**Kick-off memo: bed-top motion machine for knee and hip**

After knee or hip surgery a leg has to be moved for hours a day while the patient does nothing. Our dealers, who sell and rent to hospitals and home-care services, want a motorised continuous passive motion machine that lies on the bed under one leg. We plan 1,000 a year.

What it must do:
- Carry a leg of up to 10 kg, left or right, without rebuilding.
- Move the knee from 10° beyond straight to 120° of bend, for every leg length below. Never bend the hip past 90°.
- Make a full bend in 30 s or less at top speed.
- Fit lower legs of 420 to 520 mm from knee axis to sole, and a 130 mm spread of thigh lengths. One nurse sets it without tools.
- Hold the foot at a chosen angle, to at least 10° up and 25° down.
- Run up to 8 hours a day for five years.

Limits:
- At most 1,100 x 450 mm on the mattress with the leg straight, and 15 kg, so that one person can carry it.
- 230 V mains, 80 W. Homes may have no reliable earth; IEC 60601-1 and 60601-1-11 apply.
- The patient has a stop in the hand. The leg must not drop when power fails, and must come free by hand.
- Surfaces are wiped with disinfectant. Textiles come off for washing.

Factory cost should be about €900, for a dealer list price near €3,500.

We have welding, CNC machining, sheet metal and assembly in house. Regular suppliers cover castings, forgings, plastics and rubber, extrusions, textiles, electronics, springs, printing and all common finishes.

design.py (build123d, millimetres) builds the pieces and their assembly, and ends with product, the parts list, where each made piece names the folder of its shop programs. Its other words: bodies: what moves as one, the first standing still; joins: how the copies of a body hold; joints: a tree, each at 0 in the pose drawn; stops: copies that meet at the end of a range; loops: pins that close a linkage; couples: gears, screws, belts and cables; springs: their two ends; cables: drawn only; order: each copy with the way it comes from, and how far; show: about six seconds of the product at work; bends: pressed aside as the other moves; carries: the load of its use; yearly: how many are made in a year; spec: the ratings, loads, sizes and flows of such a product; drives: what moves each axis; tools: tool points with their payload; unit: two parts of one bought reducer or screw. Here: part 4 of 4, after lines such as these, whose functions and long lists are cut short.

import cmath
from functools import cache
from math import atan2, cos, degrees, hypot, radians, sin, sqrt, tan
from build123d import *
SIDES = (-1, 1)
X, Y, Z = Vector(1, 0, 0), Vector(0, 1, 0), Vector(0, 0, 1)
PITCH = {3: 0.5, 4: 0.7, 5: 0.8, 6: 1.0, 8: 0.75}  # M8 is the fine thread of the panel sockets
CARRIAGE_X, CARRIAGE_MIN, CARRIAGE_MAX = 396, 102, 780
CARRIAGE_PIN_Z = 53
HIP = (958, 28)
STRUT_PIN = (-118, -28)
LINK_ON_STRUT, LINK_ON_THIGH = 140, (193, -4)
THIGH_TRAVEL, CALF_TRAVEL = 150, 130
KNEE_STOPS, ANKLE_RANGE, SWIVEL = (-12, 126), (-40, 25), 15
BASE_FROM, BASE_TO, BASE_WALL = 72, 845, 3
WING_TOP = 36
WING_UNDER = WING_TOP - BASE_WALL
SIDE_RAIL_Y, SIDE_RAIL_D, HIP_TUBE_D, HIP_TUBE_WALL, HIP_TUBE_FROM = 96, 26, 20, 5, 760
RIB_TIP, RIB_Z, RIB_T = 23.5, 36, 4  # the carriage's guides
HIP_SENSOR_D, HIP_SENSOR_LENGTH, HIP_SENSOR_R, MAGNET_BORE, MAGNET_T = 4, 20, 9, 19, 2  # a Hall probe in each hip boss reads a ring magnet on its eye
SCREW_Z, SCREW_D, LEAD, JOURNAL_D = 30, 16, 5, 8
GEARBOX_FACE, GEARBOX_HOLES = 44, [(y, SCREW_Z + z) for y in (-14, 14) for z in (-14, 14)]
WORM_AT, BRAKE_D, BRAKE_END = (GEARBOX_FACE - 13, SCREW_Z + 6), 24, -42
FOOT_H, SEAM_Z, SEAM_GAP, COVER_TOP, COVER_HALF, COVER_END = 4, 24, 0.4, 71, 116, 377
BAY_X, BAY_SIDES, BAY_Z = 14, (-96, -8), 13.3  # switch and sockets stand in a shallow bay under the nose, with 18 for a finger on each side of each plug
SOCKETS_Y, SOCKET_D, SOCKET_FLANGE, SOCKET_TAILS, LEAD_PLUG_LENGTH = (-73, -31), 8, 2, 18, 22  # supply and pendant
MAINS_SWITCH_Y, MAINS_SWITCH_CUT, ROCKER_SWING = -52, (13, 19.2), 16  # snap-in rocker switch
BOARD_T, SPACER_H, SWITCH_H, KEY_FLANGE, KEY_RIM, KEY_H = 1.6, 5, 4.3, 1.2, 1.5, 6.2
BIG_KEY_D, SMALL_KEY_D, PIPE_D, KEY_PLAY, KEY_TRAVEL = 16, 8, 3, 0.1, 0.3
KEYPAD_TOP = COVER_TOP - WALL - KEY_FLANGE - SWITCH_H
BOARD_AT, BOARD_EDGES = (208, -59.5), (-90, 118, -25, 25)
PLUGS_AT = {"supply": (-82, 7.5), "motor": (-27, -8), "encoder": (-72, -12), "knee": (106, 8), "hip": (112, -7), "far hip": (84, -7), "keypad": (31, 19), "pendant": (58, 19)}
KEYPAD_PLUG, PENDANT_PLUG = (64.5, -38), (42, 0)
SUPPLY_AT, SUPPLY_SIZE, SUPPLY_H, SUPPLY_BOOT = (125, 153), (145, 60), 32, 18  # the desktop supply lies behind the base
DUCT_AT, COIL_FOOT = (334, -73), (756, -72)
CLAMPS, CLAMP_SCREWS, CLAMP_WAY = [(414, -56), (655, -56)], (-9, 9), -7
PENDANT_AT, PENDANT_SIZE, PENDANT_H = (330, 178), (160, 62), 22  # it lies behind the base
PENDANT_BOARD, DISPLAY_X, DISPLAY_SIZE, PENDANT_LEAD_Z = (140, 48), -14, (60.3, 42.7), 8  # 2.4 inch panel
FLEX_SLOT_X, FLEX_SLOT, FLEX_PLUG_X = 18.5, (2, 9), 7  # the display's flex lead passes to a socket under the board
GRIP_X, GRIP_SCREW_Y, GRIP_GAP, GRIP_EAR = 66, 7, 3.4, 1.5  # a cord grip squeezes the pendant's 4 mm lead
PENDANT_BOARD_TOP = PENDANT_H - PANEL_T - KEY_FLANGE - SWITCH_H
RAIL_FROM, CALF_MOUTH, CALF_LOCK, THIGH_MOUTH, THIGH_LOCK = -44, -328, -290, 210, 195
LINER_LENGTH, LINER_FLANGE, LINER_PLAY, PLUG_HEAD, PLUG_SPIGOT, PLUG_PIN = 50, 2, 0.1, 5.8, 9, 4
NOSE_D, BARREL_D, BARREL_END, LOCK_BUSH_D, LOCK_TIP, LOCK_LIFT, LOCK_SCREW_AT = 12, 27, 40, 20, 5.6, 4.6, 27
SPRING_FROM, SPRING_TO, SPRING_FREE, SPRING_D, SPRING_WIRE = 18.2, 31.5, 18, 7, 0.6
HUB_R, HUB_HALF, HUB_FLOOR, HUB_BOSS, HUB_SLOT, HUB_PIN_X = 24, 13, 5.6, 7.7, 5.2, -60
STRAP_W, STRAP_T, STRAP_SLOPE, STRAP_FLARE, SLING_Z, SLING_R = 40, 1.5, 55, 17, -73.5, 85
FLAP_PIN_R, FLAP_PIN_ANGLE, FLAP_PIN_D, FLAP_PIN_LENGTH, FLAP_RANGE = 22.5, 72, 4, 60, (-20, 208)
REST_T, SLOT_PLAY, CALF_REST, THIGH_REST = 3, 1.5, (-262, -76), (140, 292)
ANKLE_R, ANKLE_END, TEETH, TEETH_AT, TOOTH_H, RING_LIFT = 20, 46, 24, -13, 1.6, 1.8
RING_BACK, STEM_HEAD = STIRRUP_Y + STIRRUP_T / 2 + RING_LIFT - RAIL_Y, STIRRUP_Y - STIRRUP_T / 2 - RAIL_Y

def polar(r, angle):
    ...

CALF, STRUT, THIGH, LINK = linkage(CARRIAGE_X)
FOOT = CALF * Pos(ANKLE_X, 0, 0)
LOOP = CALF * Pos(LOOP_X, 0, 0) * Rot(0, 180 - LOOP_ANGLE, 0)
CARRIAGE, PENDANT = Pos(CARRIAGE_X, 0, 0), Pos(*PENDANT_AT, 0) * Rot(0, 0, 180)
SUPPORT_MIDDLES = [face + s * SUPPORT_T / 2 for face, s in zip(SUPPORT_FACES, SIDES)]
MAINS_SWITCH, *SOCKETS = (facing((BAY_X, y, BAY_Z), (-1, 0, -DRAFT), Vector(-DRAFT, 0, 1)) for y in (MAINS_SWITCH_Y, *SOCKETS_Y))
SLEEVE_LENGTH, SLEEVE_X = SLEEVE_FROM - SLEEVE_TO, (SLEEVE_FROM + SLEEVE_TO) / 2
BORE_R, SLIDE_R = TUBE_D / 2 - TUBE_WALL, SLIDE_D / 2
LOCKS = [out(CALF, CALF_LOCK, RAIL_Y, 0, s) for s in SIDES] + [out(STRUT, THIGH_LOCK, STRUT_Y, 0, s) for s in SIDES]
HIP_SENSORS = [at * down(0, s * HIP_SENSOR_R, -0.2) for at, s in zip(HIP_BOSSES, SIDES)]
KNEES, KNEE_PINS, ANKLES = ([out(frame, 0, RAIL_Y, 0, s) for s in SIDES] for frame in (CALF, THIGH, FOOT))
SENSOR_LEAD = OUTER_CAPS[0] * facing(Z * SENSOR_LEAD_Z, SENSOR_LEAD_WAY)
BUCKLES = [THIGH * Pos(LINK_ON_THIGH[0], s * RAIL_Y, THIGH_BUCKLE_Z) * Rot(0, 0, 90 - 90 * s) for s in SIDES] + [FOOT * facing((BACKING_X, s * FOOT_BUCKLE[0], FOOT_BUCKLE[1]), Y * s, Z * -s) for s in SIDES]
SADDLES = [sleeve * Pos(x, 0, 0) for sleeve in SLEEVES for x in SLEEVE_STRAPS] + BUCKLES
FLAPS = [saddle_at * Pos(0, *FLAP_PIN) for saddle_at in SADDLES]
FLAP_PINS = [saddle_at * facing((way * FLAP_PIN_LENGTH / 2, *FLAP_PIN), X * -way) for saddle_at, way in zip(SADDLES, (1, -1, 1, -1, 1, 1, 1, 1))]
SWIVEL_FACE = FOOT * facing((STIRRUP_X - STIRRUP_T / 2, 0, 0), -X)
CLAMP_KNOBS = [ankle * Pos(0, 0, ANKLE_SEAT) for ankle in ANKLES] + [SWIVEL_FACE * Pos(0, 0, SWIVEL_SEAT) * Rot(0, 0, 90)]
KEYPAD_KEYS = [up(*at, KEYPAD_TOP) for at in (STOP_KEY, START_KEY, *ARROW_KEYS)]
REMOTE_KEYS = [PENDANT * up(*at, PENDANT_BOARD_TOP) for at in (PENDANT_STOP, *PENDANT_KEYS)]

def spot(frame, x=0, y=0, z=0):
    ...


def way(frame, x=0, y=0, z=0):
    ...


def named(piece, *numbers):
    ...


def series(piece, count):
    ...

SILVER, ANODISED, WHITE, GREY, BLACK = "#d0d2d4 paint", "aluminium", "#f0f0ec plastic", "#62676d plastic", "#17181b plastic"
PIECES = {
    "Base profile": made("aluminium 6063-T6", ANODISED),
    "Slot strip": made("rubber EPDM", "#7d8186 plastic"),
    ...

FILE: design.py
for piece, entry in PIECES.items():
    if "folder" in entry:
        entry["folder"] = entry["folder"] or piece.lower().replace(" ", "_")

NAMES = ("near", "far")
ACROSS = [0, 1, 0]
LOCK_NAMES = [f"{which} lock {name}" for which in ("calf", "thigh") for name in NAMES]
KEYS = ["Stop button-1", "Start button-1", *series("Arrow key", 4), "Stop button-2", *named("Arrow key", 5, 6, 7)]
SWITCHES, PLUNGERS = ([f"{stop}-1", *series(other, 5), f"{stop}-2", *named(other, 6, 7, 8)] for stop, other in (("Stop switch", "Key switch"), ("Stop plunger", "Switch plunger")))
FLAP_CARRIERS = ["calf"] * 4 + ["thigh"] * 2 + ["foot"] * 2
FLAP_HOLDERS = named("Sleeve", 1, 1, 2, 2) + series("Buckle", 4)
TAB_STRAPS = named("Calf strap", 1, 1, 2, 2) + ["Thigh strap-1"] * 2 + ["Foot strap-1"] * 2
FLAP_STRAPS = named("Calf strap", 2, 1, 1, 2) + TAB_STRAPS[4:]

BODIES = {
    "base": ["Base profile-1"],
    "screw": ["Ball screw-1", "Bearing clip-1", "Coupling-1", "Motor shaft-1", *series("Drive set screw", 2), *series("Bearing inner ring", 2)],
    "carriage": ["Carriage-1", "Ball nut-1", "Nut plate-1", "Drive set screw-3", "Carriage pin-1", *series("Nut plate screw", 4), *series("Shoe", 2), *series("Shoe screw", 4)],
    "calf": ["Loop-1", "Loop pad-1", "Blade-1", "Blade bush-1", "Blade flange-1", "Flange rubber-1", "Calf bow-1", "Calf lock near-1", "Calf lock far-1", "Knee potentiometer-1", "Sensor cover-1", "Grommet-3", "Cable tie-1", "Outer cap-1", "Calf rest-1", *series("Strap tab", 4), *series("Flap pin", 4),
             *(c for piece in ("Flange spacer", "Flange washer", "Flange screw", "Calf rail", "Sleeve", "Lock bush", "Lock spring", "Lock screw", "Liner", "Knee hub", "Inner knee bush", "Outer knee bush", "Hub pin", "Knee stop pin", "Sensor screw", "Inner cap", "Strut cheek", "Clevis screw", "Eye nut", "Calf strap") for c in series(piece, 2))],
    "thigh": ["Thigh frame-1", "Potentiometer rotor-1", "Thigh strap-1", "Thigh rest-1", *series("Buckle pin", 4), *named("Flap pin", 5, 6), *named("Strap tab", 5, 6), *series("Link bolt", 2), *named("Link washer", 3, 4), *named("Seat washer", 3, 4),
              *(c for piece in ("Knee pin", "Knee clip", "Link nut", "Buckle") for c in series(piece, 2))],
    "struts": ["Strut tube near-1", "Strut tube far-1", *series("Eye bush", 4), *(c for piece in ("Strut stub", "Link boss", "Strut eye", "Thigh lock", "Link screw", "Link washer", "Seat washer") for c in series(piece, 2)),
               *(c for piece in ("Lock bush", "Lock spring", "Lock screw", "Liner") for c in named(piece, 3, 4))],
    "thigh slides": ["Thigh slide near-1", "Thigh slide far-1", *series("Hip stub", 2), *series("Pivot eye", 2), *series("Hip magnet", 2), *named("Eye bush", 5, 6, 7, 8), *named("Slide plug", 3, 4), *named("Plug pin", 3, 4)],
    "links": ["Link near-1", "Link far-1", *series("Link bush", 4)],
    "calf slides": [c for piece in ("Calf slide", "Slide plug", "Plug pin", "Ankle barrel", "Socket pin", "Ankle stop pin", "Knob washer") for c in series(piece, 2)],
    "stirrup": ["Stirrup-1", "Swivel base-1"],
    "foot": ["Backing-1", "Slotted plate-1", "Swivel screw-1", "Swivel stop pin-1", "Sole-1", "Foot strap-1", *series("Backing washer", 4), *series("Backing screw", 4), *series("Sole screw", 4), *named("Buckle", 3, 4), *named("Buckle pin", 5, 6, 7, 8), *named("Flap pin", 7, 8), *named("Strap tab", 7, 8)],
    "mains rocker": ["Mains rocker-1"],
    "heel knob": ["Clamp knob-3", "Knob insert-3"],
    **{f"ankle ring {name}": [f"Ankle ring-{k}", f"Ankle stem-{k}"] for k, name in enumerate(NAMES, 1)},
    **{f"ankle knob {name}": [f"Clamp knob-{k}", f"Knob insert-{k}"] for k, name in enumerate(NAMES, 1)},
    **{name: [f"Lock pin-{k}", f"Lock knob-{k}"] for k, name in enumerate(LOCK_NAMES, 1)},
    **{f"flap {k}": [f"Flap-{k}"] for k in range(1, 9)},
    **{f"key {k}": [plunger] for k, plunger in enumerate(PLUNGERS, 1)},  # the soft top of the key goes with it
}


def joint(name, kind, on, moves, at, axis, **more):
    return {"name": name, "type": kind, "on": on, "moves": moves, "at": at, "axis": axis, **more}


RELEASE, KNOB_OFF, PIN_OUT = 720, 3600, SLIDE_R + LINER_PLAY - LOCK_TIP
JOINTS = [
    # From buffer to buffer with the longest thigh. With a shorter one extension ends by the knee's angle, and flexion by the hip's, at 75 degrees:
    # at x 604 with the shortest, 20 before the knee would pass over its dead centre. The knee's stop pins bear the peak force.
    joint("carriage", "slide", "base", "carriage", spot(CARRIAGE, z=RIB_Z), [1, 0, 0], range=[CARRIAGE_MIN - CARRIAGE_X, CARRIAGE_MAX - CARRIAGE_X], after={"thigh length": 0}),
    joint("screw", "hinge", "base", "screw", [SUPPORT_MIDDLES[0], 0, SCREW_Z], [1, 0, 0]),
    # These four follow the carriage: the knee from -11 to 123.5 degrees, within the ends of its stop slot at -12 and 126.
    joint("calf pitch", "hinge", "carriage", "calf", spot(CARRIAGE, z=CARRIAGE_PIN_Z), ACROSS),
    joint("knee", "hinge", "calf", "thigh", spot(CALF), ACROSS),
    joint("strut swing", "hinge", "calf", "struts", spot(CALF, STRUT_PIN[0], 0, STRUT_PIN[1]), ACROSS),
    joint("link swing", "hinge", "struts", "links", spot(STRUT, LINK_ON_STRUT), ACROSS),
    # Both lengths lock every 10 mm and the ankle every 15 degrees, not at every place of their ranges
    joint("thigh length", "slide", "struts", "thigh slides", spot(STRUT, THIGH_LOCK), way(STRUT, 1), range=[-THIGH_TRAVEL, 0], after={f"{name}.slide": PIN_OUT for name in LOCK_NAMES[2:]}, holds_by=["Lock pin-3", "Thigh slide near-1"]),
    joint("calf length", "slide", "calf", "calf slides", spot(CALF, CALF_LOCK), way(CALF, -1), range=[0, CALF_TRAVEL], after={f"{name}.slide": PIN_OUT for name in LOCK_NAMES[:2]}, holds_by=["Lock pin-1", "Calf slide-1"]),
    joint("ankle", "hinge", "calf slides", "stirrup", spot(FOOT), ACROSS, range=list(ANKLE_RANGE), holds_by=["Ankle ring-1", "Ankle barrel-1"],
          after={**{f"ankle knob {name}": RELEASE for name in NAMES}, **{f"ankle ring {name}": RING_LIFT for name in NAMES}}),
    joint("foot swivel", "hinge", "stirrup", "foot", spot(SWIVEL_FACE), way(FOOT, 1), range=[-SWIVEL, SWIVEL], after={"heel knob": RELEASE / 4}, holds_by=["Slotted plate-1", "Stirrup-1"]),
    joint("heel knob", "screw", "foot", "heel knob", spot(CLAMP_KNOBS[2]), way(CLAMP_KNOBS[2], z=1), pitch=PITCH[6], range=[0, KNOB_OFF], comes_out=True),
    *(joint(f"ankle ring {name}", "slide", "stirrup", f"ankle ring {name}", spot(at, z=RING_BACK), way(at, z=-1), range=[0, RING_LIFT], after={f"ankle knob {name}": RELEASE}) for name, at in zip(NAMES, ANKLES)),
    *(joint(f"ankle knob {name}", "screw", f"ankle ring {name}", f"ankle knob {name}", spot(at), way(at, z=1), pitch=PITCH[6], range=[0, KNOB_OFF], comes_out=True) for name, at in zip(NAMES, CLAMP_KNOBS)),
    # A lock knob is pulled, or lifts itself on its ramp as it is turned; after a quarter turn either way it rests in its notch with the pin out.
    *(joint(name, "turn-slide", on, name, spot(at, z=SPRING_FROM), way(at, z=1), range={"slide": [0, LOCK_LIFT], "turn": [-180, 180]}, after={f"{name}.slide": LOCK_LIFT}) for name, on, at in zip(LOCK_NAMES, ("calf", "calf", "struts", "struts"), LOCKS)),
    *(joint(f"flap {k}", "hinge", on, f"flap {k}", spot(at), way(at, 1), range=list(FLAP_RANGE), holds_by=[f"Flap-{k}", strap]) for k, (on, at, strap) in enumerate(zip(FLAP_CARRIERS, FLAPS, FLAP_STRAPS), 1)),
    joint("mains switch", "hinge", "base", "mains rocker", spot(MAINS_SWITCH), way(MAINS_SWITCH, 1), range=[0, ROCKER_SWING], holds_by=["Mains switch-1", "Mains rocker-1"]),
    *(joint(f"key {k}", "slide", "base", f"key {k}", spot(at, z=SWITCH_H), [0, 0, -1], range=[-KEY_PLAY, KEY_TRAVEL], holds_by=[SWITCHES[k - 1], PLUNGERS[k - 1]]) for k, at in enumerate(KEYPAD_KEYS + REMOTE_KEYS, 1)),
]


def pairs(kind, first, second):
    return [[a, b, kind] for a, b in zip(first, second)]


def both(piece):
    return [f"{piece} {name}-1" for name in NAMES]


def twice(copies):
    return [c for c in copies for _ in SIDES]


RAILS, STRUT_TUBES, THIGH_SLIDES = series("Calf rail", 2), both("Strut tube"), both("Thigh slide")
BOSSES = both("Sensor boss")
JOINS = [
    # TIG welds. Calf frame, struts and links are steel of 355 MPa: blocked in full flexion, the drive's peak force would put 185 MPa into the loop, 120 into a strut at its boss and 220 into a link.
    *pairs("weld", ["Loop-1"] * 3 + ["Calf bow-1"] * 2 + series("Strut cheek", 2), ["Loop pad-1", *RAILS * 3]), ["Blade-1", "Blade flange-1", "weld"],
    *pairs("weld", series("Hip tube", 2), BOSSES),
    *pairs("weld", STRUT_TUBES * 2, series("Strut stub", 2) + series("Link boss", 2)), *pairs("weld", THIGH_SLIDES, series("Hip stub", 2)),
    *pairs("weld", series("Strut stub", 2) + series("Hip stub", 2), series("Strut eye", 2) + series("Pivot eye", 2)),
    # Two-part adhesive
    # The feet, buffers, seals and the pendant's foil are self-adhesive; the display sits on adhesive tape
    # Each hip magnet is bonded with its mark toward the hip stub, so that its probe's signal rises all the way from extension to flexion
    *pairs("glue", ["Pendant foil-1"] * 2, ["Pendant face-1", "Display-1"]), *pairs("glue", series("Hip sensor", 2) + series("Hip magnet", 2), BOSSES + series("Pivot eye", 2)),
    ["Panel-1", "Top cover-1", "glue"], ["Display-1", "Pendant board-1", "glue"], *pairs("glue", series("Rubber foot", 4), twice(["Bottom cover-1", "Hip tray-1"])), *pairs("glue", series("Buffer", 2), series("Bearing support", 2)),
    *pairs("glue", series("Sleeve", 2) + both("Calf lock") + series("Knee hub", 2) + series("Thigh lock", 2), RAILS * 3 + STRUT_TUBES),
    *pairs("glue", series("Ankle barrel", 2), series("Calf slide", 2)), *pairs("glue", series("Cover seal", 2), ["Base profile-1"] * 2),
    *pairs("solder", SWITCHES, ["Keypad board-1"] * 6 + ["Pendant board-1"] * 4), *pairs("snap", KEYS, ["Panel-1"] * 6 + ["Pendant face-1"] * 4),
    *pairs("sew", series("Strap tab", 8), TAB_STRAPS),
    *pairs("rests", ["Calf rest-1"] * 2 + ["Thigh rest-1"], [*series("Calf strap", 2), "Thigh strap-1"]),
    *pairs("press", ["Supply plug-1", "Pendant plug-1"], ["Supply socket-1", "Pendant socket-1"]),
    *pairs("snap", ["Mains switch-1", "Grommet-3"], ["Bottom cover-1", "Sensor cover-1"]), *pairs("press", series("Light pipe", 3), ["Panel-1"] * 3),
    *pairs("press", series("Bearing outer ring", 2) + series("Bearing inner ring", 2), series("Bearing support", 2) + ["Ball screw-1"] * 2),
    ["Carriage pin-1", "Carriage-1", "press"], ["Blade bush-1", "Blade-1", "press"],
    *pairs("press", series("Eye bush", 8), twice(series("Strut eye", 2) + series("Pivot eye", 2))), *pairs("press", series("Link bush", 4), both("Link") * 2),
    *pairs("press", series("Plug pin", 4) * 2, series("Slide plug", 4) + series("Calf slide", 2) + THIGH_SLIDES),
    *pairs("press", series("Lock knob", 4), series("Lock pin", 4)), *pairs("snap", series("Hip button", 2), series("Eye screw", 2)),
    *pairs("press", series("Hub pin", 2) * 2 + series("Knee stop pin", 2), series("Knee hub", 2) + RAILS + series("Knee hub", 2)),
    *pairs("press", series("Inner knee bush", 2) + series("Outer knee bush", 2) + series("Knee pin", 2), series("Knee hub", 2) * 2 + ["Thigh frame-1"] * 2),
    *pairs("snap", ["Sensor cover-1", "Outer cap-1", *series("Inner cap", 2)], series("Knee hub", 2) * 2),
    *pairs("press", series("Socket pin", 2) * 2 + series("Ankle stop pin", 2), series("Ankle barrel", 2) + series("Calf slide", 2) + series("Ankle barrel", 2)),
    *pairs("press", series("Ankle stem", 2), series("Ankle ring", 2)),
    *pairs("press", series("Knob insert", 3), series("Clamp knob", 3)),  # the knurled inserts are set with heat
    ["Swivel stop pin-1", "Slotted plate-1", "press"],
    *pairs("press", series("Buckle pin", 8), twice(series("Buckle", 4))), *pairs("press", series("Flap pin", 8), FLAP_HOLDERS),
]


def put(copies, direction=None, travel=40):
    step = {"put": [copies] if isinstance(copies, str) else copies}
    return {**step, "from": direction, "travel": travel} if direction else step


def laid(copies, how="threaded"):
    return {"put": copies, "in_place": how}


def group(name, *steps):
    return {"group": name, "steps": list(steps)}


UP, DOWN, HIPWARD, FOOTWARD, OUTWARD = [0, 0, 1], [0, 0, -1], [1, 0, 0], [-1, 0, 0], [[0, s, 0] for s in SIDES]
INWARD = OUTWARD[::-1]


def sided(copies, ways=OUTWARD, travel=40):
    return [put(c, direction, travel) for c, direction in zip(copies, ways)]


def lock_steps(k):
    outward = way(LOCKS[k - 1], z=1)
    return [group(f"plunger {k}", put(f"Lock bush-{k}"), put(f"Lock spring-{k}", way(LOCKS[k - 1], z=-1)), put(f"Lock pin-{k}", way(LOCKS[k - 1], z=-1)), put(f"Lock knob-{k}", outward)),
            put(f"@plunger {k}", outward, 50), put(f"Lock screw-{k}", way(LOCKS[k - 1], x=-1), 10)]


def strut_steps(k, name):
    outward, inward = OUTWARD[k - 1], INWARD[k - 1]
    return [group(f"strut {name}", put(f"Strut tube {name}-1"), put(f"Strut stub-{k}", way(STRUT, -1, 0, 1)), put(f"Strut eye-{k}", way(STRUT, -1, 0, 1)), put(f"Link boss-{k}", outward),
                  put(f"Eye bush-{2 * k - 1}", inward), put(f"Eye bush-{2 * k}", outward), put(f"Thigh lock-{k}", way(STRUT, 1), 50),
                  group(f"thigh slide {name}", put(f"Thigh slide {name}-1"), put(f"Hip stub-{k}", way(STRUT, 1, 0, -1)), put(f"Pivot eye-{k}", way(STRUT, 1, 0, -1)), put(f"Hip magnet-{k}", inward),
                        put(f"Eye bush-{2 * k + 3}", inward), put(f"Eye bush-{2 * k + 4}", outward), put(f"Liner-{k + 2}", way(STRUT, -1), 60), put(f"Slide plug-{k + 2}", way(STRUT, -1)),
                        {**put(f"Plug pin-{k + 2}", way(STRUT, z=1)), "aside": {f"Liner-{k + 2}": way(STRUT, 20)}}),
                  put(f"@thigh slide {name}", way(STRUT, 1), 70), *lock_steps(k + 2)),
            put(f"Seat washer-{k + 4}", outward), {**put(f"@strut {name}", outward, 60), "turn": {"at": [HIP[0], 0, HIP[1]], "axis": ACROSS, "angle": -7}},  # swung up into its clevis
            put([f"Clevis screw-{k}", f"Eye screw-{k}"], outward, 50), put(f"Eye nut-{k}", inward, 15), put(f"Hip button-{k}", outward)]


def link_steps(k, name):
    outward = OUTWARD[k - 1]
    return [group(f"link {name}", put(f"Link {name}-1"), put(named("Link bush", k, k + 2), INWARD[k - 1])), put(named("Seat washer", k, k + 2), outward), put(f"@link {name}", outward),
            put(named("Link washer", k, k + 2), outward), put([f"Link screw-{k}", f"Link bolt-{k}"], outward), put(f"Link nut-{k}", INWARD[k - 1], 15)]


def ankle_steps(k, name):
    outward = OUTWARD[k - 1]
    return [put(f"Ankle ring-{k}", outward), put(f"Ankle stem-{k}", INWARD[k - 1], 80),
            group(f"calf slide {name}", put(f"Ankle barrel-{k}"), put(f"Ankle stop pin-{k}", INWARD[k - 1]), put(f"Calf slide-{k}", way(CALF, 1)), put(f"Socket pin-{k}", way(CALF, z=1)),
                  put(f"Liner-{k}", way(CALF, 1), 200), put(f"Slide plug-{k}", way(CALF, 1)), put(f"Plug pin-{k}", way(CALF, z=1))),
            put(f"@calf slide {name}", outward, 70), put(f"Knob washer-{k}", outward), *knob_steps(k)]


def knob_steps(k):
    return [group(f"knob {k}", put(f"Clamp knob-{k}"), put(f"Knob insert-{k}", way(CLAMP_KNOBS[k - 1], z=-1))), put(f"@knob {k}", way(CLAMP_KNOBS[k - 1], z=1))]


def flap_steps(*numbers):
    return [step for k in numbers for step in (put(f"Flap-{k}", way(SADDLES[k - 1], y=0.5, z=1)), put(f"Flap pin-{k}", way(FLAP_PINS[k - 1], z=-1), 75))]


def buckle_steps(k):
    return [group(f"buckle {k}", put(f"Buckle-{k}"), *flap_steps(k + 4)), put(f"@buckle {k}", way(BUCKLES[k - 1], z=1)), put(named("Buckle pin", 2 * k - 1, 2 * k), way(BUCKLES[k - 1], y=1))]


ORDER = [
    put("Base profile-1"), *(put(strip, HIPWARD, 800) for strip in series("Slot strip", 2)),
    group("drive", put(["Ball screw-1", "Ball nut-1"]),
          group("carriage", put("Carriage-1"), *sided(series("Shoe", 2)), *sided([named("Shoe screw", 1, 2), named("Shoe screw", 3, 4)])),
          put("@carriage", FOOTWARD, 400), put("Nut plate-1", HIPWARD, 420), put(series("Nut plate screw", 4), HIPWARD, 15), put("Drive set screw-3", UP, 10),
          *(step for k, end in ((1, FOOTWARD), (2, HIPWARD)) for step in (
              put(f"Thrust bearing-{k}", end),
              group(f"support {k}", put(f"Bearing support-{k}"), put([f"Bearing outer ring-{k}", f"Bearing inner ring-{k}"], end), put(f"Buffer-{k}", [-v for v in end])), put(f"@support {k}", end))),
          put("Bearing clip-1", HIPWARD),
          group("calf frame", put("Loop-1"), put("Loop pad-1", way(LOOP, 1)), put(RAILS, way(CALF, z=1)), put("Calf bow-1", way(CALF, z=-1)), *sided(series("Strut cheek", 2)),
                put("Flange rubber-1", way(LOOP, 1)), put(series("Flange spacer", 2), way(LOOP, 1)),
                group("blade", put("Blade-1"), put("Blade flange-1", way(LOOP, -1)), put("Blade bush-1", ACROSS)), put("@blade", way(LOOP, 1)),
                put(series("Flange washer", 2), way(LOOP, 1)), put(series("Flange screw", 2), way(LOOP, 1), 80)),
          put("@calf frame", UP), put("Carriage pin-1", ACROSS)),
    put("@drive", HIPWARD, 800), put(series("Support screw", 4), DOWN), *sided([named("Support screw", 5, 6), named("Support screw", 7, 8)], travel=15),
    put("Coupling-1", FOOTWARD),
    group("motor", put(["Gear motor-1", "Motor shaft-1"]), put("Motor bracket-1", HIPWARD), put(series("Motor screw", 4), HIPWARD)), put("@motor", FOOTWARD, 50),
    *sided([named("Bracket screw", 1, 2), named("Bracket screw", 3, 4)], travel=15), put(series("Drive set screw", 2), UP),
    *(step for k in (1, 2) for step in (group(f"hip tube {k}", put(f"Hip tube-{k}"), put(BOSSES[k - 1], HIPWARD)), put(f"@hip tube {k}", HIPWARD, 100))), *sided(series("Hip sensor", 2)), put(series("Hip tube screw", 4) + series("Hip foot", 2), DOWN),
    put(series("Grommet", 2), DOWN, 10), put(series("Cable clamp", 2), DOWN), put(series("Clamp screw", 4), UP),
    put(series("Spacer", 6), UP), put("Control board-1", UP), put(series("Board screw", 6), UP), put(series("Cover seal", 2), UP, 10),
    # The bottom cover is wired on the bench and goes on first; its two leads are plugged into the board from above.
    group("tray", put("Bottom cover-1"), put(["Mains switch-1", "Mains rocker-1", "Supply socket-1", "Pendant socket-1"], way(MAINS_SWITCH, z=1)), put(series("Socket nut", 2), way(MAINS_SWITCH, z=-1), 20)), put("@tray", DOWN),
    group("cover", put("Top cover-1"), put("Panel-1", UP, 60), put(series("Light pipe", 3), UP), put(KEYS[:6], DOWN),
          group("keypad", put("Keypad board-1"), put(SWITCHES[:6] + PLUNGERS[:6], UP)), put("@keypad", DOWN, 50), put(series("Keypad screw", 6), DOWN)),
    put("@cover", UP, 55), put("Hip cap-1", UP, 60), put("Hip tray-1", DOWN), put(series("Cover screw", 8), DOWN), put(series("Rubber foot", 4), DOWN),
    *(step for k in (1, 2) for step in (group(f"hub {k}", put(f"Knee hub-{k}"), put(f"Inner knee bush-{k}", INWARD[k - 1]), put(f"Outer knee bush-{k}", OUTWARD[k - 1])), put(f"@hub {k}", way(CALF, 1), 50))),
    put(series("Hub pin", 2), way(CALF, z=1)),
    *(step for k in (1, 2) for step in (group(f"sleeve {k}", put(f"Sleeve-{k}"), *flap_steps(2 * k - 1, 2 * k)), put(f"@sleeve {k}", way(CALF, z=1)))), put(both("Calf lock"), way(CALF, z=1), 70),
    *strut_steps(1, "near"), *strut_steps(2, "far"),
    put("Thigh frame-1", way(THIGH, 1), 60), *sided(series("Knee stop pin", 2)), *sided(series("Knee pin", 2), INWARD), *sided(series("Knee clip", 2)),
    put(["Knee potentiometer-1", "Potentiometer rotor-1"], OUTWARD[0]), put(series("Sensor screw", 2), OUTWARD[0]), group("sensor cover", put("Sensor cover-1"), put("Grommet-3", way(SENSOR_LEAD, z=-1), 8), laid(["Cable tie-1"], "tied")),
    *sided(["@sensor cover", "Outer cap-1"]), *sided(series("Inner cap", 2), INWARD),
    *buckle_steps(1), *buckle_steps(2), *link_steps(1, "near"), *link_steps(2, "far"),
    group("foot unit", put("Stirrup-1"), *ankle_steps(1, "near"), *ankle_steps(2, "far"),
          group("foot plate", put("Slotted plate-1"), put(["Swivel screw-1", "Swivel stop pin-1"], way(FOOT, 1)), put("Backing-1", way(FOOT, 1)), put(series("Backing washer", 4), way(FOOT, -1)), put(series("Backing screw", 4), way(FOOT, -1)),
                put("Sole-1", way(FOOT, 1)), put(series("Sole screw", 4), way(FOOT, 1)), *buckle_steps(3), *buckle_steps(4)),
          put("@foot plate", way(FOOT, 1)), put("Swivel base-1", way(FOOT, -1)), *knob_steps(3)),
    put("@foot unit", way(CALF, -1), 200), *lock_steps(1), *lock_steps(2),
    laid([*series("Calf strap", 2), "Thigh strap-1", "Foot strap-1"]), put("Calf rest-1", way(CALF, z=1), 100), put("Thigh rest-1", way(THIGH, z=1), 100),
    laid(series("Strap tab", 8)),  # sewn to the straps beforehand, and threaded with them under the open flaps
    group("pendant", put("Pendant face-1"), put(KEYS[6:], DOWN),
          group("pendant board", put("Pendant board-1"), put(["Display-1", *SWITCHES[6:], *PLUNGERS[6:]], UP)), put("@pendant board", DOWN),
          group("pendant shell", put("Pendant shell-1"), laid(["Strain relief-1"], "opened"),  # it is squeezed through its hole
                put("Cord grip-1", UP), put(series("Grip screw", 2), UP)),
          put("@pendant shell", DOWN), put(series("Pendant screw", 4), DOWN), put("Pendant foil-1", UP)),
    put("@pendant", UP), put("Power supply-1", UP), put(["Supply plug-1", "Pendant plug-1"], way(MAINS_SWITCH, z=1)),
]


def cable(d, finish, *points):
    """points: (position, direction) on the base, or (body, position, direction)."""
    rows = [p if len(p) == 3 else ("base", *p) for p in points]
    return {"d": d, "finish": finish, "through": [[body, [round(v, 2) for v in at], [round(v, 3) for v in Vector(*along).normalized()]] for body, at, along in rows]}


def coil(start, end, turns, bodies):
    """A coiled cord; each body carries an equal share of its turns."""
    span, steps = Vector(end) - Vector(start), 4 * turns
    frame = Plane(start, z_dir=span, x_dir=Y.cross(span))
    return [(bodies[k * len(bodies) // steps], frame.from_local_coords((*polar(COIL_R, 90 * k), span.length * k / steps)), span / turns + (frame.y_dir * cos(radians(90 * k)) - frame.x_dir * sin(radians(90 * k))) * 6.28 * COIL_R) for k in range(steps)]


def clamped(places):
    return [((x + dx, y + CLAMP_WAY, DUCT_Z), HIPWARD) for x, y in places for dx in (-16, 16)]


def hip_lead(k, *onward):
    """From a hip sensor through its hip tube and side rail, and onward to the board."""
    s, inward = SIDES[k], INWARD[k]
    return cable(2, "#b8bcc0 plastic", (spot(HIP_SENSORS[k], z=HIP_SENSOR_LENGTH), inward), ((HIP[0] - HIP_SENSOR_R, s * (SIDE_RAIL_Y + 7), HIP[1]), inward),
                 *(((x, s * SIDE_RAIL_Y, HIP[1]), FOOTWARD) for x in (HIP[0] - HIP_SENSOR_R - 7, HIP_TUBE_FROM, BASE_FROM)), *onward)

def round_nose(socket, x):
    """From a plug in the bay, on the floor round the nose to the far side."""
    return [(spot(socket, z=SOCKET_FLANGE + LEAD_PLUG_LENGTH), FOOTWARD), ((x, socket.position.Y - x, 2.5), ACROSS), ((x, COVER_HALF, 2.5), ACROSS)]


COIL_R, SPARE_R, COIL_FROM, COIL_KINK, COIL_TO = 6.3, 13, (760, -82, 66), (755, -163, 232), (770, -163, 388)
PLUG_Z = WING_TOP + SPACER_H + 7
PLUG = {name: Vector(BOARD_AT[0] + x, BOARD_AT[1] + y, PLUG_Z + 3) for name, (x, y) in PLUGS_AT.items()}
SUPPLY_LEAD, DUCT_Z = (SUPPLY_AT[0] - SUPPLY_SIZE[0] / 2 - SUPPLY_BOOT, SUPPLY_AT[1], SUPPLY_H / 2), WING_UNDER - 2
CORES = (("red plastic", -1), ("black plastic", 1))
LEAD_COIL, SENSOR_ENTRY = [(x, 196, COIL_R + 2) for x in (15, 195)], spot(SENSOR_LEAD, z=HUB_R)
UNDER_PENDANT_BOARD = PENDANT_BOARD_TOP - BOARD_T

# Mains 100-240 V ends in the sealed class II desktop supply; the machine itself carries 12 V only.
# 12 V, 6.7 A: black lead to the socket under the nose; red and black 0.75 mm2 through the two-pole switch to J1 (Micro-Fit) and the board's 6.3 A fuse.
# 12 V motor rail: through relay K1 and transistor Q10 in series, for bridge and brake.
# 5 V, 0.5 A: step-down converter on the control board, for controller, supervisor, keypad, sensors and pendant.
# Gear motor, 3.5 A rated, 5.4 A peak: four-transistor bridge with a 20 mOhm shunt, J2 (VH), red and black 1 mm2.
# Its brake, 0.25 A, holds 1.2 N m at the screw whenever the motor rail is off. Its encoder, 5 V, gives the speed and checks the knee's angle. Both: J7, grey six-core cable.
# Knee potentiometer, 5 V: J3, white three-core cable, coiled between base and knee. Hip sensors, 5 V: J8 near and J9 far, grey three-core leads through the hip tubes and side rails.
# Keypad: J4, grey nine-core cable with a loop to lift the cover. Pendant with its display: J5, eight cores to the socket under the nose, then a white coiled lead.
# Stop, first channel: K1 holds itself through the closed contacts of both stop buttons in series. A press, a broken core or a pulled plug drops it, and both processors see that.
# Stop, second channel: the open contact of either button turns Q10 off, and the supervisor keeps it off. Before each start the supervisor proves K1 open, and the controller Q10.
# Start: by the keypad's start button or the pendant's middle key; the supervisor then picks K1 up. The pendant's outer keys move the leg either way, and a trip by load is followed by a run back.
# The supervisor holds the prescribed angles and load apart from the controller. It takes the hip's angle from the far sensor, and drops K1 at the limit or when the two hip sensors disagree.
# Without either processor, comparators bar the way past -11.5 and 124.5 degrees of knee and 76 of hip,
# and drop K1 at a current that falls as the knee bends: 660 N at the carriage at -10 degrees, 190 N at 123, and never over 127 N m at the knee.
CABLES = [
    cable(4.5, "black rubber", *round_nose(SOCKETS[0], -36), ((6, SUPPLY_AT[1], 13), (1, 0, 0.3)), (SUPPLY_LEAD, HIPWARD)),
    *(cable(1.8, colour, (spot(SOCKETS[0], 1.8 * s, 0, -SOCKET_TAILS), HIPWARD), ((42, -64, BAY_Z + 3 * s), ACROSS), (spot(MAINS_SWITCH, 3.5 * s, -3.5, -18), FOOTWARD)) for colour, s in CORES),
    *(cable(1.8, colour, (spot(MAINS_SWITCH, 3.5 * s, 3.5, -18), HIPWARD), ((60 - 2 * s, -50, 28), UP), ((76, -51, 44 + 1.5 * s), (1, 0, 0.3)), ((104, -51, 52 + 1.5 * s), (1, 0, 0.4)), ((118, -52 - 1.5 * s, 60), HIPWARD), (PLUG["supply"] - Y * 1.5 * s, DOWN)) for colour, s in CORES),
    *(cable(2.2, colour, ((GEARBOX_FACE - 1.5, -20, 45.5 + 1.3 * s), OUTWARD[0]), ((47, -48, 49 + 1.3 * s), (0.4, -1, 0)), ((80, -66, 54 + 1.3 * s), HIPWARD), ((168, -66, 60 + 1.3 * s), HIPWARD), (PLUG["motor"] + X * 2 * s, DOWN)) for colour, s in CORES),
    cable(4, "#b8bcc0 plastic", ((WORM_AT[0], BRAKE_END, WORM_AT[1] + 4), OUTWARD[0]), ((58, -73, 49), (1, 0, 0.2)), ((123, -72, 62), HIPWARD), (PLUG["encoder"], DOWN)),
    cable(4, "#b8bcc0 plastic", (PLUG["keypad"], (0, -0.6, 1)), ((258, -56, 62), HIPWARD), ((272, -68, 62), OUTWARD[0]), ((258, -80, 62), FOOTWARD), ((196, -45, 63), FOOTWARD), ((104, -44, 63), FOOTWARD), ((KEYPAD_PLUG[0] + 2, KEYPAD_PLUG[1], KEYPAD_TOP + 2.1), FOOTWARD)),
    cable(4, WHITE, (spot(SOCKETS[1], z=-SOCKET_TAILS), HIPWARD), ((60, -41, 30), UP), ((80, -42, 48), (1, 0, 0.2)), ((150, -39, 63), HIPWARD), ((252, -38, 63), HIPWARD), (PLUG["pendant"], DOWN)),
    cable(4, WHITE, *round_nose(SOCKETS[1], -28), ((-4, LEAD_COIL[0][1] - 4, 3), (1, 0.5, 0)), *coil(*LEAD_COIL, 44, ("base",)),
          *((spot(PENDANT, x, 0, z), HIPWARD) for x, z in ((PENDANT_SIZE[0] / 2 + 34, PENDANT_LEAD_Z), (GRIP_X - 5, PENDANT_LEAD_Z), (PENDANT_PLUG[0] + 2, UNDER_PENDANT_BOARD - 2.1)))),
    cable(0.3, "#c8862a plastic", (spot(PENDANT, DISPLAY_X + DISPLAY_SIZE[0] / 2, 0, PENDANT_BOARD_TOP + 1), FOOTWARD), (spot(PENDANT, FLEX_SLOT_X, 0, PENDANT_BOARD_TOP - BOARD_T / 2), DOWN),
          *((spot(PENDANT, x, 0, UNDER_PENDANT_BOARD - 1), HIPWARD) for x in (FLEX_SLOT_X - 2.5, FLEX_PLUG_X))),
    cable(4, WHITE, (PLUG["knee"], (1, -1, 0.4)), ((DUCT_AT[0] - 9, DUCT_AT[1] + 10, PLUG_Z + 4), (1, -1, 0)), ((*DUCT_AT, WING_TOP + 3), DOWN), ((*DUCT_AT, WING_UNDER - 2), DOWN), ((DUCT_AT[0] + 13, -72, 18), HIPWARD), ((COVER_END - 3, -67, DUCT_Z), (1, 0.2, 0)),
          *clamped(CLAMPS), ((COIL_FOOT[0] - 16, COIL_FOOT[1], 16), HIPWARD), ((*COIL_FOOT, WING_UNDER - 2), UP), ((*COIL_FOOT, WING_TOP + 8), UP),
          *coil(COIL_FROM, COIL_KINK, 15, ("base", "base", "struts")), *coil(COIL_KINK, COIL_TO, 13, ("struts", "thigh", "thigh")),
          *(("calf", Vector(SENSOR_ENTRY) + Vector(x - SPARE_R, 0.012 * (a - 360), z - 20), (-z, 0, x)) for a in range(0, 361, 90) for x, z in [polar(SPARE_R, a)]),
          ("calf", Vector(SENSOR_ENTRY) + Z * 6, UP), ("calf", Vector(SENSOR_ENTRY) + Z * 17 + Y * 5, (0, 1, 1))),
    hip_lead(0, ((BASE_FROM - 11, -94, 39), UP), ((BASE_FROM, -91, 50), HIPWARD), ((285, -89, 52), HIPWARD), (PLUG["hip"] + Vector(-6, -6, 8), (1, 1, 0)), (PLUG["hip"], DOWN)),
    # The far lead crosses on the bottom cover's floor, below the coupling
    hip_lead(1, ((BASE_FROM - 11, 94, 18), DOWN), *(((BASE_FROM - 11, y, 10), OUTWARD[0]) for y in (80, -70)), ((BASE_FROM - 11, -84, 30), UP), ((BASE_FROM, -85, 50), HIPWARD), ((257, -84, 52), HIPWARD),
             (PLUG["far hip"] + Vector(-6, -6, 8), (1, 1, 0)), (PLUG["far hip"], DOWN)),
]

LEG_AT = spot(CALF, SLEEVE_X, 0, SLING_Z + STRAP_T / 2 + REST_T)

product = {
    "name": "Continuous passive motion machine for knee and hip",
    "yearly": 1000,
    "pieces": PIECES,
    "bodies": BODIES,
    "joins": JOINS,
    "joints": JOINTS,
    "loops": [{"between": ["thigh slides", "base"], "at": [HIP[0], 0, HIP[1]], "axis": ACROSS},
              {"between": ["links", "thigh"], "at": spot(LINK), "axis": ACROSS}],
    "couples": [{"follows": "screw", "drive": "carriage", "ratio": -360 / LEAD, "between": ["Ball screw-1", "Ball nut-1"], "unit": True}],
    "stops": [{"joint": "carriage", "at": CARRIAGE_MIN - CARRIAGE_X, "between": ["Carriage-1", "Buffer-1"]}, {"joint": "carriage", "at": CARRIAGE_MAX - CARRIAGE_X, "between": ["Nut plate-1", "Buffer-2"]}],
    "springs": [{"copy": f"Lock spring-{k}", "from": [name, spot(at, z=SPRING_FROM)], "to": [on, spot(at, z=SPRING_TO)]} for k, (name, on, at) in enumerate(zip(LOCK_NAMES, ("calf", "calf", "struts", "struts"), LOCKS), 1)],
    # 0.45 N m on a lead of 5 at 90% gives 510 N, of which the shoes take 80; the peak is at the limit of 5.4 A, which holds in full extension
    "drives": [{"joint": "carriage", "by": ["Gear motor-1", "Motor shaft-1"], "rated": 430, "peak": 660, "speed": 31, "brake": True}],
    # The leg lies on both rests and the sole; its whole weight is put on the calf rest here
    "tools": [{"on": "Calf rest-1", "at": LEG_AT, "payload_kg": 10}],
    "bends": [["Slot strip-1", "Blade-1"], ["Slot strip-2", "Blade-1"], ["Strap tab-3", "Link far-1"], ["Strap tab-4", "Link near-1"], ["Strap tab-8", "Top cover-1"]],
    "cables": CABLES,
    "order": ORDER,
    "show": [{"move": {"carriage": x - CARRIAGE_X, "thigh length": 0}, "seconds": seconds} for x, seconds in ((CARRIAGE_MAX, 2), (CARRIAGE_MIN, 3), (CARRIAGE_X, 1.5))],
    "carries": [{"on": ["Calf rest-1"], "newtons": 100, "at": LEG_AT}],
    "spec": {"size": [970, 390, None], "grams": 12000, "volts": 230, "watts": 80, "work": [{"drive": "carriage", "by": "motor", "out": "knee", "travel": 133}]},
}
